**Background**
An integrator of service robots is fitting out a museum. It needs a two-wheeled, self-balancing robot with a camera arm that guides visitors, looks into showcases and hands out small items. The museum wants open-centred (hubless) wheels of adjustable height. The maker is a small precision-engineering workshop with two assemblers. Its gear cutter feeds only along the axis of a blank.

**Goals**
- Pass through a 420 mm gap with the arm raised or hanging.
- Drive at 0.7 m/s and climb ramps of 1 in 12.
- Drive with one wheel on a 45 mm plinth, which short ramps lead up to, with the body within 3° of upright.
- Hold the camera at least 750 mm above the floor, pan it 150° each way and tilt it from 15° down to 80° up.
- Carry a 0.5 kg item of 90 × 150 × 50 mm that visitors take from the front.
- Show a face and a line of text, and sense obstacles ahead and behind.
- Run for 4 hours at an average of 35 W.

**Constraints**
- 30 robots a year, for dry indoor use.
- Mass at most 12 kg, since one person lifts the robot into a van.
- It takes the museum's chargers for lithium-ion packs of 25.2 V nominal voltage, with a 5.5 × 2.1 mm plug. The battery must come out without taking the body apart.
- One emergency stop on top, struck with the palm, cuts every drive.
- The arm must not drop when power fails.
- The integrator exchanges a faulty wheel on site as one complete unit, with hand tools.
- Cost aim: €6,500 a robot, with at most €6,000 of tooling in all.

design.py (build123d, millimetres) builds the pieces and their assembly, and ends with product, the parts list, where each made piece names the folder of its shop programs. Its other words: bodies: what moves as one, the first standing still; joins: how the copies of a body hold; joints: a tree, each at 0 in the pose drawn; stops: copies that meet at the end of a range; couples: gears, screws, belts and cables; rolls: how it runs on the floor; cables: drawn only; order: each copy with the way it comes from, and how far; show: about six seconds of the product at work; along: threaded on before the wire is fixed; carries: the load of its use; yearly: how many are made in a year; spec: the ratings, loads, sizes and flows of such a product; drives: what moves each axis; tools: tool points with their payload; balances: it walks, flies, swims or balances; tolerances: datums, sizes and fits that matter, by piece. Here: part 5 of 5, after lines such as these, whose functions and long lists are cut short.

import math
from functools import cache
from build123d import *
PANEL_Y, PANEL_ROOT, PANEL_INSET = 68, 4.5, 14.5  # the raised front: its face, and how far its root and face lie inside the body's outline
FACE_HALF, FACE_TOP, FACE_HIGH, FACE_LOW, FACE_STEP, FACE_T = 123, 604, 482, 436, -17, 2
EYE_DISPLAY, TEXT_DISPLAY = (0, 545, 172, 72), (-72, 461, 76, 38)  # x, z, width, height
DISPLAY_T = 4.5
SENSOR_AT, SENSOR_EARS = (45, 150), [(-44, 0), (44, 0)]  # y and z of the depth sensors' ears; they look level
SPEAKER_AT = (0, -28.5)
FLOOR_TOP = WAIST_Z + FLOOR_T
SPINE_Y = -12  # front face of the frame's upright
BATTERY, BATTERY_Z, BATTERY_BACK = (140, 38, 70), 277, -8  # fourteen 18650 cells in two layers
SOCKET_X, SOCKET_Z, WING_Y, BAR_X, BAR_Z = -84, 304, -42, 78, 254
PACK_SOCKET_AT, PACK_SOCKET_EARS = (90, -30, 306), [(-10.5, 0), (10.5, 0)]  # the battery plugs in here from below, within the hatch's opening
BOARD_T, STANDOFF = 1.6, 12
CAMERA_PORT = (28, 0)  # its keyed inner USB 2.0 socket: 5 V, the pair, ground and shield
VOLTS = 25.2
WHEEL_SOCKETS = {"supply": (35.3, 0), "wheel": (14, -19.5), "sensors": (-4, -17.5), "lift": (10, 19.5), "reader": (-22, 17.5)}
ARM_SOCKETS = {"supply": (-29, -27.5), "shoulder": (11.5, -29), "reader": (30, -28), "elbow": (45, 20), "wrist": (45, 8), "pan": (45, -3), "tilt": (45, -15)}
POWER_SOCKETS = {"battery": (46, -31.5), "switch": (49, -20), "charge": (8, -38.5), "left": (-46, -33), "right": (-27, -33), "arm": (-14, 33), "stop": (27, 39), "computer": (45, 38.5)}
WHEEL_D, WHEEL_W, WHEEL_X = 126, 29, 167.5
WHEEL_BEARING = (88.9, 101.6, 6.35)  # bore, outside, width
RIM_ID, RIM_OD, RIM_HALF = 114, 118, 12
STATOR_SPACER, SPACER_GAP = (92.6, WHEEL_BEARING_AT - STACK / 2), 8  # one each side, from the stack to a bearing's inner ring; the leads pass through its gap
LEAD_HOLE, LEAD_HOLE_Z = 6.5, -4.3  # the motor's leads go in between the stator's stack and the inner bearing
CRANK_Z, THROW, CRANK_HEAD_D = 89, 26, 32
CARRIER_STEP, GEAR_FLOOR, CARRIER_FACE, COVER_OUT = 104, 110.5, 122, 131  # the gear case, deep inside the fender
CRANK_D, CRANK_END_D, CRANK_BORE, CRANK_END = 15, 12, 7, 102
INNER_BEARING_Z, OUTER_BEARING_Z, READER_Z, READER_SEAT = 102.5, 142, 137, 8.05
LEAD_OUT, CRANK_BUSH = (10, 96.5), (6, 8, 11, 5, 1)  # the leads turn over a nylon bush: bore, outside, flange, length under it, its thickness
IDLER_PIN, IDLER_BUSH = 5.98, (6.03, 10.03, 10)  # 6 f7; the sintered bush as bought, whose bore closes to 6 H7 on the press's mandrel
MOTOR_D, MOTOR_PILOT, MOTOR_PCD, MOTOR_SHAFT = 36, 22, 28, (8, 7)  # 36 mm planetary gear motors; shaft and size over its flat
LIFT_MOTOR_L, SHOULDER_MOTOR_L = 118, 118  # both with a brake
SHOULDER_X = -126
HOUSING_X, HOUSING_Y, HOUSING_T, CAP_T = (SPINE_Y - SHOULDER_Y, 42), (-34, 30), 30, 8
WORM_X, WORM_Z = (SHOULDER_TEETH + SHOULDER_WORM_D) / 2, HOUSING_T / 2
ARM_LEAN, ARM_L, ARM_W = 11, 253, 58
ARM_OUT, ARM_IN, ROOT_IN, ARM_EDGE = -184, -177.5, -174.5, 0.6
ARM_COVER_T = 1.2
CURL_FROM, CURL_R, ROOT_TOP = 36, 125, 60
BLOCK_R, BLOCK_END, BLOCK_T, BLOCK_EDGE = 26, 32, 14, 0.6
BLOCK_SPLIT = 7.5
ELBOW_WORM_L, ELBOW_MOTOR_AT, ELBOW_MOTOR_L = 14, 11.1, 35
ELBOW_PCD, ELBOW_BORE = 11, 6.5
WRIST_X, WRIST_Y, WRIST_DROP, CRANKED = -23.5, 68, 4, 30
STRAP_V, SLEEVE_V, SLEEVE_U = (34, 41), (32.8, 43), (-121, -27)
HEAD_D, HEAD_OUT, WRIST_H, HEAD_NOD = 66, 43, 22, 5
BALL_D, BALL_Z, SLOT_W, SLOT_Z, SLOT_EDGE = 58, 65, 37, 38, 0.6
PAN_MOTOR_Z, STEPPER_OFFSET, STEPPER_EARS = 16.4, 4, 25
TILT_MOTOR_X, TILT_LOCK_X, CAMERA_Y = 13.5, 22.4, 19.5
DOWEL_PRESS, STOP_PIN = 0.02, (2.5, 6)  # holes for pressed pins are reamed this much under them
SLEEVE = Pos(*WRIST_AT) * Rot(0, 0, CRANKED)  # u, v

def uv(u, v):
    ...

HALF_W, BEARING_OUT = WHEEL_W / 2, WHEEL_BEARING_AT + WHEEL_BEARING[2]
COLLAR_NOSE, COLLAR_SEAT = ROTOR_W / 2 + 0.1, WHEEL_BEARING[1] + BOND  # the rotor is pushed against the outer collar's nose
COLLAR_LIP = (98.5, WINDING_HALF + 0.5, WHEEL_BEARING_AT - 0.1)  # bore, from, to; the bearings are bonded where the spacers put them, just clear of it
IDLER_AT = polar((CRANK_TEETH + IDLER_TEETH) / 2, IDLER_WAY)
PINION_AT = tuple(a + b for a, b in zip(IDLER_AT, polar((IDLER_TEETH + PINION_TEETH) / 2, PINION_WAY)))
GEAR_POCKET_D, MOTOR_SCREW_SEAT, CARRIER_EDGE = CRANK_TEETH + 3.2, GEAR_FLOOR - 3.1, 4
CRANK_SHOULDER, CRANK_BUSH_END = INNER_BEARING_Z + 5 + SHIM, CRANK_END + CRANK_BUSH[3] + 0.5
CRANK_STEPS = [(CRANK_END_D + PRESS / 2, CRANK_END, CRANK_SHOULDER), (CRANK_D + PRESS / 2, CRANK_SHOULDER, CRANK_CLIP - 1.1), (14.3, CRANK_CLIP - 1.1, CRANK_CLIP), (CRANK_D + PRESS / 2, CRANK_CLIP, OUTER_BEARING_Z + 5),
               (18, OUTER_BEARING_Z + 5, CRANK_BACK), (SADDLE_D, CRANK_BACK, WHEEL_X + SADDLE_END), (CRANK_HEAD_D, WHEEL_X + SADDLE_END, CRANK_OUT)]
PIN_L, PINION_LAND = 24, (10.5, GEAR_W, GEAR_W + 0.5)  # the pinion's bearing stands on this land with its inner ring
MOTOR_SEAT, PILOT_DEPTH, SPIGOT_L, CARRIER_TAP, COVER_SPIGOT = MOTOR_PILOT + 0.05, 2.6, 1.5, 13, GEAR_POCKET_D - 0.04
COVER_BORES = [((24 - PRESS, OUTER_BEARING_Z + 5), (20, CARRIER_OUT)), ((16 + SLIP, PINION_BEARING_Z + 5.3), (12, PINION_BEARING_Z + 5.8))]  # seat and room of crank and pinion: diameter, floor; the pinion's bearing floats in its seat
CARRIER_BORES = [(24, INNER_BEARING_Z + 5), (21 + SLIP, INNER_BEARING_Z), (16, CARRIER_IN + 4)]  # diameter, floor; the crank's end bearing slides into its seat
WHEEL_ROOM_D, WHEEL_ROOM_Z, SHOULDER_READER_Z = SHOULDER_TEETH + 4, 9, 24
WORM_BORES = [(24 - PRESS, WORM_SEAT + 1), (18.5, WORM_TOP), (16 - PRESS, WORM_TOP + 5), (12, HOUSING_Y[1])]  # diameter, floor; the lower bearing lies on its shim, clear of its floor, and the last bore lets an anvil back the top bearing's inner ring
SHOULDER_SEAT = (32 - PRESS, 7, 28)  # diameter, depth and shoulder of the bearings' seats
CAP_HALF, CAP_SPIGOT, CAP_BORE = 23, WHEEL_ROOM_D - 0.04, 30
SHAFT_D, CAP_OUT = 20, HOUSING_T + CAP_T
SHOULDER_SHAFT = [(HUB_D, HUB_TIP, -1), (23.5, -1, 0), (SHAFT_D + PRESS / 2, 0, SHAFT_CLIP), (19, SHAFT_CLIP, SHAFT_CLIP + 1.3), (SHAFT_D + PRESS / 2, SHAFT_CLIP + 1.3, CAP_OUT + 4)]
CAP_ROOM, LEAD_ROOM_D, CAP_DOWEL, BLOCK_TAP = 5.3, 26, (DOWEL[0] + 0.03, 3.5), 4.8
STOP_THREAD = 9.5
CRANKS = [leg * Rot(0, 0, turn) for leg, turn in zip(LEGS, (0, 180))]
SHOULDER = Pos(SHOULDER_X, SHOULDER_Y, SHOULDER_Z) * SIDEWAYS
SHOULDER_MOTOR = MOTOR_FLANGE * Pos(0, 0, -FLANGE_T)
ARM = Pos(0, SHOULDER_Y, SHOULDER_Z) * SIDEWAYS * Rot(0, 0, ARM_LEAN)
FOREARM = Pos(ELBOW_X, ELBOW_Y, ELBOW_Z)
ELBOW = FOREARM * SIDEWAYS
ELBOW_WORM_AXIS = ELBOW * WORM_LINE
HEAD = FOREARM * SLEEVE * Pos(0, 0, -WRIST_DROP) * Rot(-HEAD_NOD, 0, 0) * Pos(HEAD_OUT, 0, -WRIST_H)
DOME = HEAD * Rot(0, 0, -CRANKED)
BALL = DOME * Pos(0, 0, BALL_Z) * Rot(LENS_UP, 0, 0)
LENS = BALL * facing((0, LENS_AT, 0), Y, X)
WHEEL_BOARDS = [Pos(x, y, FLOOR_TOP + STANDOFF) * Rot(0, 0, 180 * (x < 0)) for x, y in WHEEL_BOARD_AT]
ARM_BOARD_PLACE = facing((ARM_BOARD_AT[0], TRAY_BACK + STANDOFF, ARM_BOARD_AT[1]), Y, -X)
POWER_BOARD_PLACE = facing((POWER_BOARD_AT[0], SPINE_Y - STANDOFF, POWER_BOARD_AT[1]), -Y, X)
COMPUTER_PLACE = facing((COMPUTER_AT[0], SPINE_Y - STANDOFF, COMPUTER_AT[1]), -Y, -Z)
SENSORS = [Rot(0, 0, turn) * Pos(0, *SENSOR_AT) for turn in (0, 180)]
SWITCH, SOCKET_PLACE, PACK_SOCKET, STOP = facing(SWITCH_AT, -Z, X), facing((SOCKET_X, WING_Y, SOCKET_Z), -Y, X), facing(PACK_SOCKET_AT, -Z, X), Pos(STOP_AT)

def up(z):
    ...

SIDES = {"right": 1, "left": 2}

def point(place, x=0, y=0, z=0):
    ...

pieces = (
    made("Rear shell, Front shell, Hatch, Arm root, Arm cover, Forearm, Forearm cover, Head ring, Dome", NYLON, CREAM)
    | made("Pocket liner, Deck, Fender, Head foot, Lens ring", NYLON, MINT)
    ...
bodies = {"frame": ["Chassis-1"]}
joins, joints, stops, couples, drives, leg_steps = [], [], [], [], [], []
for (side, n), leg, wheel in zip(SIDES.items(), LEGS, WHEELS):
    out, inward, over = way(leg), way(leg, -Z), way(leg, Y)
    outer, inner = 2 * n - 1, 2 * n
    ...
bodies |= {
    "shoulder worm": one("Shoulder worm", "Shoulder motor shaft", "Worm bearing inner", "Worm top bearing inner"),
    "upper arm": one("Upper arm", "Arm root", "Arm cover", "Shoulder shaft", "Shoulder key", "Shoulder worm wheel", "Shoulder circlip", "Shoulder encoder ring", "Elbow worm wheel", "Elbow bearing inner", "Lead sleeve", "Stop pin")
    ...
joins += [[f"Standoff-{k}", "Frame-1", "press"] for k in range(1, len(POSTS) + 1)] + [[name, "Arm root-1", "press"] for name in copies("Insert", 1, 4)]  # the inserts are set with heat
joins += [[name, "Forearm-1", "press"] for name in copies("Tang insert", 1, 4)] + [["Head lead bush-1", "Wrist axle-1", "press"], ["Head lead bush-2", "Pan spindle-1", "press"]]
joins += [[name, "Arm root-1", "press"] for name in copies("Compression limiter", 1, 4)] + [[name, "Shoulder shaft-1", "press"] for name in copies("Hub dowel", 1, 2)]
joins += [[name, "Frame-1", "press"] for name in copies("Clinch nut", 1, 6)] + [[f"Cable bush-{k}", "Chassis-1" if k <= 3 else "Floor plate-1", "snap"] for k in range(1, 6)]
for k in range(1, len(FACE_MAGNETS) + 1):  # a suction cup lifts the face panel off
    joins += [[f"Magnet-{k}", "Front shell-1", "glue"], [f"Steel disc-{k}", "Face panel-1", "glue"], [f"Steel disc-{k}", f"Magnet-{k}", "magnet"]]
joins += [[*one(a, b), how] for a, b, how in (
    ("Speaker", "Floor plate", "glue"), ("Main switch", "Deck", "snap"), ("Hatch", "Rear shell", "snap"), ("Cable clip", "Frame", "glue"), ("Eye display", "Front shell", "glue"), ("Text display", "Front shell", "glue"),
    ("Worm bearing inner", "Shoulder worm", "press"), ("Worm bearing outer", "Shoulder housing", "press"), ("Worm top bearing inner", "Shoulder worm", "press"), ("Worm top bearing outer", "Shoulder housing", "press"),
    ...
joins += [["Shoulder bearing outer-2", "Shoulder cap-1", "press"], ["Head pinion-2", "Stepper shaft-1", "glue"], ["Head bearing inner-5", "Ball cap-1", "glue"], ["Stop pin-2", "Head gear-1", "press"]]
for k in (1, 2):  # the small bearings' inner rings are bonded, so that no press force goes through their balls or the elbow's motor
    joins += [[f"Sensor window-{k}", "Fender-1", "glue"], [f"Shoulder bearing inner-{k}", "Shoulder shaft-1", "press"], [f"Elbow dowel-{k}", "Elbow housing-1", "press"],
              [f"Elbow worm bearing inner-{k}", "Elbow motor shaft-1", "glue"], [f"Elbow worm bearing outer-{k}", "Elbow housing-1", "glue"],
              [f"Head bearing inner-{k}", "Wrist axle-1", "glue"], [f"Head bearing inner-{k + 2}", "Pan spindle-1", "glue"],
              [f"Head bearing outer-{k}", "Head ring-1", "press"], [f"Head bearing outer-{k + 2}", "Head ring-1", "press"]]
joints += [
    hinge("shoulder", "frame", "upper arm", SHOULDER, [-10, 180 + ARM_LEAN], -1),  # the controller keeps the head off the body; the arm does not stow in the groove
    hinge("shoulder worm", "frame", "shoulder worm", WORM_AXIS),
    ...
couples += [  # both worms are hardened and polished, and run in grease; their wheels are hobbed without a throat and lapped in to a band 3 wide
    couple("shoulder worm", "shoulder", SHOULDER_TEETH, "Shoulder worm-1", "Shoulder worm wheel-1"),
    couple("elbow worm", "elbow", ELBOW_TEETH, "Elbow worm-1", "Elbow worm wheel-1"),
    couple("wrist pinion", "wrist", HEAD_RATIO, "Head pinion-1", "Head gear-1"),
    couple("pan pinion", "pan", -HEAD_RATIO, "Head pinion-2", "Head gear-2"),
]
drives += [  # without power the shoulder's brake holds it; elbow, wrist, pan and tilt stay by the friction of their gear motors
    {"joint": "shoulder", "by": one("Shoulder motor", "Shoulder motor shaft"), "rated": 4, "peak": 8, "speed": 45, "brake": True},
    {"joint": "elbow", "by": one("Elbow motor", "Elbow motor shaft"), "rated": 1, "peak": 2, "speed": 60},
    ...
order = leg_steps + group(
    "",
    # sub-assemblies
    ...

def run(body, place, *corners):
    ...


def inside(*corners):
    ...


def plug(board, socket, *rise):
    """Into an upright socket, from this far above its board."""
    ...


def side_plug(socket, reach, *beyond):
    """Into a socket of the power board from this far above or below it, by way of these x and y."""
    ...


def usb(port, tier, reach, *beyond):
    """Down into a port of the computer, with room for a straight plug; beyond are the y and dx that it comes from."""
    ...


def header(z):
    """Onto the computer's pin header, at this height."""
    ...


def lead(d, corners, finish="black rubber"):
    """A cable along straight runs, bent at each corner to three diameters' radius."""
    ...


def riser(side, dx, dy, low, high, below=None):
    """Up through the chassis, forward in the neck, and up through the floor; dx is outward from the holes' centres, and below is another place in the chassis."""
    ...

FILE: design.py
def up_the_arm(x, y, lane, bore):
    """From x and y in the shoulder's hollow shaft, along a lane of the arm's channel, to a place in the elbow's bore; the outer lanes go round the wheel's screws."""
    low = ARM_OUT + ARM_COVER_T + 0.9
    turn = [(lane, ARM_L + bore[1], low)] if abs(lane) > ELBOW_PCD / 2 else []
    return (run("frame", ARM, (x, y, SHOULDER_X + CAP_OUT + 22 - 2 * x))
            + run("upper arm", ARM, (x, y, y - 175.5), (x, 20, y - 179.7), (x, ROOT_TOP + 14, y - 180.9), (lane, ARM_L - 60, low), *turn, (bore[0], ARM_L + bore[1], low)))


def through_the_elbow(top, fan, level):
    """Out of the wheel's bore at top, over the lead guard at the height fan, and out by the duct at this level."""
    over = BLOCK_SPLIT + CAP_ROOM - 0.9
    return run("forearm", ELBOW, (*top, over), (9, fan, over), (18, level, over))


def along_the_forearm(level, v, z):
    """Side by side under the cover, then through the wrist axle's bore; v and z place the lead in that bore."""
    lane = level - 8.3
    return (run("forearm", FOREARM, (11.6, BLOCK_END + 6, level), (*uv(SLEEVE_U[0] - 4.5, 37.4), level))
            + run("forearm", FOREARM * SLEEVE * up(-WRIST_DROP), (SLEEVE_U[0] + 15, 37.2, level + WRIST_DROP), (SLEEVE_U[1] - 20, 37.2, lane), (-2.9, 37.5, lane), (-3.4, 12, lane), (v - 3.7, v, z))
            + run("head", HEAD, (z - 14, v, WRIST_H + z)))


def into_the_ball(y):
    """Down from the wrist axle, up the pan spindle, round the yoke and in by the trunnion."""
    x, rise, _ = point(HEAD.inverse() * DOME, 0, y)
    return run("head", HEAD, (-13.8, y + 0.8, 11.5), (x, rise, 11.5)) + run("dome", DOME, (0, y, 34.7), (-16, y, 35.7), (-28.6, y, 35.7), (-28.6, y, BALL_Z))


def arm_plug(socket, rise):
    return plug(ARM_BOARD_PLACE, ARM_SOCKETS[socket], rise)[::-1]


# Rails: the pack gives 25.2 V, 20 A through its XT60 and a 20 A fuse. VM, 25.2 V 20 A, comes from there through two relays in series. A third, small one lays a fused precharge resistor across the second.
#   The main switch feeds only VBAT, 3 A: the logic and the relays' coils. The first relay hangs on one contact of the stop button and the other two on its second, so that either cuts every drive
#   and lets the brakes of lifts and shoulder fall in. 5 V 3 A and 3.3 V 0.2 A on the power board, for the computer with its USB and the balance controller.
#   12 V 2 A, 5 V 1 A and 3.3 V 0.2 A on the arm board. 3.3 V 1 A on each wheel board.
# Ring motor, 6 A peak: DRV8316 of its wheel board, which measures the three currents, by 3 x 0.5 mm2 through the crank. Its Hall sensors and encoder: a second lead beside it.
# Lift motor, 2 A peak, with encoder and brake: DRV8871 and a FET of its wheel board. Lift encoder reader: an analogue input there.
# Shoulder motor, 2 A peak, with encoder and brake: DRV8871 and a FET of the arm board. Shoulder encoder reader: an analogue input there.
# Elbow and wrist motors, 0.8 A peak, with encoders: a DRV8871 each on the arm board's 12 V; they home on their stops at a third of that voltage.
#   Pan and tilt steppers, 0.2 A: a DRV8833 each on its 5 V. These four leads are twisted pairs of AWG 30 PTFE cores, three to a motor and two to a stepper.
# Camera: the computer's inner USB 2.0 socket, by 1.1 m of shielded flexing cable: a twisted pair of AWG 36 micro-coaxes, 2 x 45 = 90 ohm, and two AWG 30 power cores in one PTFE wrap.
#   All five leads are held only at their ends and at the clip, so that a joint's twist spreads along the arm; their contacts go into the plugs after threading.
# Depth sensors and displays: USB ports of the computer. Speaker: its header. Stop button: the relays' coils, and two inputs of the power board's controller, by a latching Micro-Fit plug that fits no other socket.
PLUG_Y, (PACK_X, PACK_Y, PACK_Z) = SPINE_Y - STANDOFF - BOARD_T - 3, PACK_SOCKET_AT
cables = [
    lead(5, inside((BATTERY[0] / 2, PACK_Y, 268), (PACK_X, PACK_Y, 268), PACK_SOCKET_AT), "red rubber"),  # the pack's own lead, 2 x 2.5 mm2
    lead(5, inside((PACK_X, PACK_Y, PACK_Z + 16), (PACK_X, PACK_Y, 340)) + side_plug("battery", 16), "red rubber"),  # on to the power board
    *[lead(2.5, run("frame", SWITCH, (3.5 * side, 0, -17), (3.5 * side, 0, 2.5 * side - 27.5)) + inside((124 + 2 * side, -26, 232.5 - 2.5 * side))
           + run("frame", POWER_BOARD_PLACE, *[(x, POWER_SOCKETS["switch"][1] + 2 * side, BOARD_T + 3) for x in (80 + 2 * side, POWER_SOCKETS["switch"][0])]), "red rubber") for side in (-1, 1)],  # main switch
    lead(2.5, inside((SOCKET_X, WING_Y + 13, SOCKET_Z), (SOCKET_X, -20.5, SOCKET_Z), (SOCKET_X, -20.5, 319.5)) + side_plug("charge", 46, (36, -20.5))),  # charging socket
    lead(3, run("frame", STOP, (4.5, 5, -STOP_THREAD - 24.5), (4.5, 5, -46)) + inside((52, 26, 550), (52, 26, 478), (52, -22, 478)) + side_plug("stop", 20)),  # stop button
    lead(3, header(387)[::-1] + inside((-28, -45, 410), (-28, -40, 465), (70, -40, 465)) + side_plug("computer", 23)),  # computer: 5 V and serial line
    lead(5, side_plug("arm", 33.5, (30, 44))[::-1] + plug(ARM_BOARD_PLACE, ARM_SOCKETS["supply"], 46), "grey rubber"),  # VM and CAN to the three boards, 2 x 1 mm2 and a twisted pair
    lead(5, side_plug("left", 31, (-33, 8), (-33, PLUG_Y))[::-1] + plug(WHEEL_BOARDS[0], WHEEL_SOCKETS["supply"], 101), "grey rubber"),
    lead(5, side_plug("right", 41, (-18, 8), (-18, PLUG_Y))[::-1] + inside((-18, 8, 258), (70, 8, 258)) + plug(WHEEL_BOARDS[1], WHEEL_SOCKETS["supply"], 32), "grey rubber"),
    lead(2, inside((*SPEAKER_AT, FLOOR_TOP + 5), (*SPEAKER_AT, 228), (-124, -20, 228), (-124, -20, 300), (-96, -40, 326)) + header(347)),  # speaker
    lead(3, inside((-20, 61.5, 530), (-20, 45, 530), (-50, 30, 464.5)) + usb(1, 1, 50, (10, 0))),  # eye display
    lead(3, inside((TEXT_DISPLAY[0], PANEL_Y - FACE_T - DISPLAY_T, 464.5)) + usb(0, 1, 50, (10, 0))),  # text display
    lead(3, run("frame", SENSORS[0], (-2.5, -6, 2.5)) + riser(-1, -4, 2.5, SENSOR_AT[1] + 2.5, 252, (-2.5, 0)) + inside((-77, 22, 290)) + usb(0, 0, 44.5, (22, 0))),  # front depth sensor
    lead(3, run("frame", SENSORS[1], (-2.5, -6, 2.5)) + riser(1, -4, 2.5, SENSOR_AT[1] + 2.5, 266, (2.5, 0)) + inside((-59, 22, 296)) + usb(1, 0, 44.5, (22, 0))),  # rear depth sensor
    lead(4, run("frame", SHOULDER_MOTOR, (0, -MOTOR_D / 2 + 1.5, 8 - SHOULDER_MOTOR_L), (0, -80, 8 - SHOULDER_MOTOR_L)) + inside((-31, 36, 490)) + plug(ARM_BOARD_PLACE, ARM_SOCKETS["shoulder"], 36)),  # shoulder motor
    lead(2, run("frame", SHOULDER, (0, HOUSING_Y[1], SHOULDER_READER_Z), (0, 39, SHOULDER_READER_Z), (0, 39, 104)) + plug(ARM_BOARD_PLACE, ARM_SOCKETS["reader"], 20)),  # shoulder encoder reader
    lead(1.7, arm_plug("elbow", 15) + up_the_arm(2.5, 0.6, 10.5, (-0.9, 0.6)) + through_the_elbow((2.1, -2), -0.6, 4.1)
         + run("forearm", ELBOW, (29, 4.1, 11.3), (36.5, 5.2, 9.3)) + run("forearm", ELBOW_WORM_AXIS, (6, 1, ELBOW_MOTOR_AT + ELBOW_MOTOR_L - 6.5))),  # elbow motor
    lead(1.7, arm_plug("wrist", 17) + up_the_arm(-2.5, 0.6, -11.5, (0.4, 1.2)) + through_the_elbow((-0.7, 2.3), 7.2, 10.6) + along_the_forearm(10.6, -0.8, 0.8)
         + run("head", HEAD, (-13.2, -2.6, 8.6), (10, -1, 8.6), (10, -6, 10))),  # wrist motor
    lead(1.4, arm_plug("pan", 19) + up_the_arm(0, -0.7, -0.3, (-0.3, -1.2)) + through_the_elbow((-2.5, -1.1), 1, 5.9) + along_the_forearm(5.9, 0.7, -0.8)
         + run("head", HEAD, (-14.8, 5, 9), (-5, 10.3, 9))),  # pan motor
    lead(1.4, arm_plug("tilt", 21) + up_the_arm(1.5, -0.7, 1.2, (1.2, -1.1)) + through_the_elbow((2.4, 1.2), 3, 7.4) + along_the_forearm(7.4, -0.8, -0.8) + into_the_ball(-0.75)
         + run("ball", BALL, (-13, -0.7, -0.3), (TILT_MOTOR_X - 14, -STEPPER_OFFSET, -5))),  # tilt motor
    lead(1.4, run("frame", COMPUTER_PLACE, (*CAMERA_PORT, BOARD_T + 4.3), (*CAMERA_PORT, 22)) + inside((-24, -42, 395), (-34, -20, 446), (-34, 10, 446), (-58, 10, 520)) + up_the_arm(-1.5, -0.7, -9.7, (-1.1, -0.3)) + through_the_elbow((-1.1, 1.1), 5, 9)
         + along_the_forearm(9, 0.7, 0.8) + into_the_ball(0.75) + run("ball", BALL, (-5, 0.7, 0.3), (-5, CAMERA_Y - 7, 3))),  # camera
]
for side, sign, crank, drive_board in zip(SIDES, (1, -1), CRANKS, WHEEL_BOARDS[::-1]):
    for socket, lane, rise in (("wheel", 1.25, 25), ("sensors", -1.25, 20)):  # ring motor
        y = point(crank, lane)[1]
        cables.append(lead(2.4, run(f"{side} crank", crank, (lane, WHEEL_BEARING[0] / 2 - THROW + 2, WHEEL_X + LEAD_HOLE_Z), (lane, 0, WHEEL_X + LEAD_HOLE_Z))
                           + inside((sign * LEAD_OUT[1], y, CRANK_Z), (sign * LEAD_OUT[1], y, 116), (sign * 75, y - sign * 8, 128), (sign * 50, y - sign * 2, 148))
                           + riser(sign, 3.4 - y, y, 148, 225 + rise) + plug(drive_board, WHEEL_SOCKETS[socket], rise)))
    cables += [
        lead(4, inside((sign * 18, sign * 10.3, 147.4)) + riser(sign, -2, -3.8, 154, 256) + plug(drive_board, WHEEL_SOCKETS["lift"], 31)),  # lift motor
        lead(2, inside(*[(sign * x, sign * y, z) for x, y, z in ((READER_Z, 0, 113.5), (READER_Z, 0, 120), (READER_Z, -20, 120), (98, -20, 120), (62, -14, 145))], (sign * 48, 5, 156))
             + riser(sign, 1, 5, 156, 237) + plug(drive_board, WHEEL_SOCKETS["reader"], 12)),  # lift encoder reader
    ]

show = [
    {"move": {"left lift": 180, "pan": 60, "tilt": -30}, "seconds": 1.5},
    {"move": {"roll": 350, "pan": -60}, "seconds": 1.5},
    {"move": {"shoulder": 100, "elbow": 85, "wrist": 25, "pan": 0, "tilt": -45}, "seconds": 2},
    {"move": {"shoulder": 0, "elbow": 0, "wrist": 0, "tilt": 15, "right lift": 180}, "seconds": 1.5},
]

def seats(datums, *features, faces=(), within=0.05):
    """Each feature: a point on a bore's axis or on a pin's surface, its diameter and its band about the size as drawn. faces: a point on each shoulder that sets a stack's length."""
    rounds = [{"at": [round(v, 3) for v in at], "d": round(d, 3), "size": band, "position": 0.04, "ra": 0.8} for at, d, band in features]
    return {"general": "ISO 2768-mK", "datums": datums, "features": rounds + [{"at": [round(v, 3) for v in at], "place": within} for at in faces]}


tolerances = {
    "Carrier cover": seats([[-2, 55, CARRIER_FACE], [COVER_SPIGOT / 2, 0, CARRIER_FACE - 0.5]], *[((*at, seat[1] - 2), seat[0], "JS7") for (seat, _), at in zip(COVER_BORES, ((0, 0), PINION_AT))],
                           faces=[(11, 0, OUTER_BEARING_Z + 5)]),
    "Carrier": seats([[-2, 55, CARRIER_FACE], [GEAR_POCKET_D / 2, 0, CARRIER_FACE - 1]], ((0, 0, INNER_BEARING_Z + 2), CARRIER_BORES[1][0], "JS7"), ((*IDLER_AT, GEAR_FLOOR - 3), IDLER_PIN - DOWEL_PRESS, "H7"),
                     faces=[(9.5, 0, INNER_BEARING_Z)]),
    "Crank": seats([[8.2, 0, OUTER_BEARING_Z + 5], [CRANK_D / 2, 0, OUTER_BEARING_Z]], faces=[(7.3, 0, CRANK_STEPS[2][1]), (6.6, 0, CRANK_SHOULDER)]),
    "Idler pin": seats([[0, 0, 0]], ((IDLER_PIN / 2, 0, PIN_L / 2), IDLER_PIN, [-0.002, 0.01])),
    "Collar": seats([[RIM_OD / 2 - 1, 0, RIM_HALF], [RIM_ID / 2, 0, RIM_HALF - 2]], ((0, 0, BEARING_OUT - 3), COLLAR_SEAT, "H7"), faces=[(50, 0, COLLAR_LIP[2]), (52, 0, COLLAR_LIP[1])], within=0.03),
    "Rim": seats([[RIM_OD / 2 - 1, 0, RIM_HALF]], faces=[(RIM_OD / 2 - 1, 0, -RIM_HALF)], within=0.03),
    "Stator spacer": seats([[STATOR_SPACER[0] / 2 - 1, 0, 0]], faces=[(STATOR_SPACER[0] / 2 - 1, 0, STATOR_SPACER[1])], within=0.03),
    "Shoulder housing": seats([[30, -25, HOUSING_T], [0, -WHEEL_ROOM_D / 2, HOUSING_T - 1]], ((0, 0, 3), SHOULDER_SEAT[0], "JS7"), *[((WORM_X, floor - 2, WORM_Z), d, "JS7") for d, floor in WORM_BORES[::2]],
                              faces=[(0, 15, SHOULDER_SEAT[1])]),
    "Shoulder shaft": seats([[11, 0, 0], [0, SHAFT_D / 2, 3]], faces=[(0, 9.75, SHOULDER_SHAFT[3][2])]),
    "Shoulder cap": seats([[21, 12, 0], [CAP_SPIGOT / 2, 0, -0.5]], ((0, 0, CAP_T - 3), SHOULDER_SEAT[0], "JS7"), faces=[(0, 15.5, CAP_T - SHOULDER_SEAT[1])]),
}

product = {
    "name": "Two-wheeled self-balancing service robot with a camera arm",
    "yearly": 30,
    "pieces": pieces,
    "bodies": bodies,
    "joins": joins,
    "joints": joints,
    "stops": stops,
    "couples": couples,
    "drives": drives,
    "tools": [{"on": "Lens window-1", "at": point(LENS), "payload_kg": 0}],  # the arm carries only its own camera
    "balances": True,
    "rolls": {"along": [0, 1, 0], "wheels": [["right wheel", "Tyre-1"], ["left wheel", "Tyre-2"]]},
    "carries": [{"on": ["Pocket liner-1"], "newtons": 5}],
    "cables": cables,
    "tolerances": tolerances,
    "order": order,
    "show": show,
    "spec": {"grams": 10000, "volts": VOLTS, "watts": 35, "run_hours": 4},
}
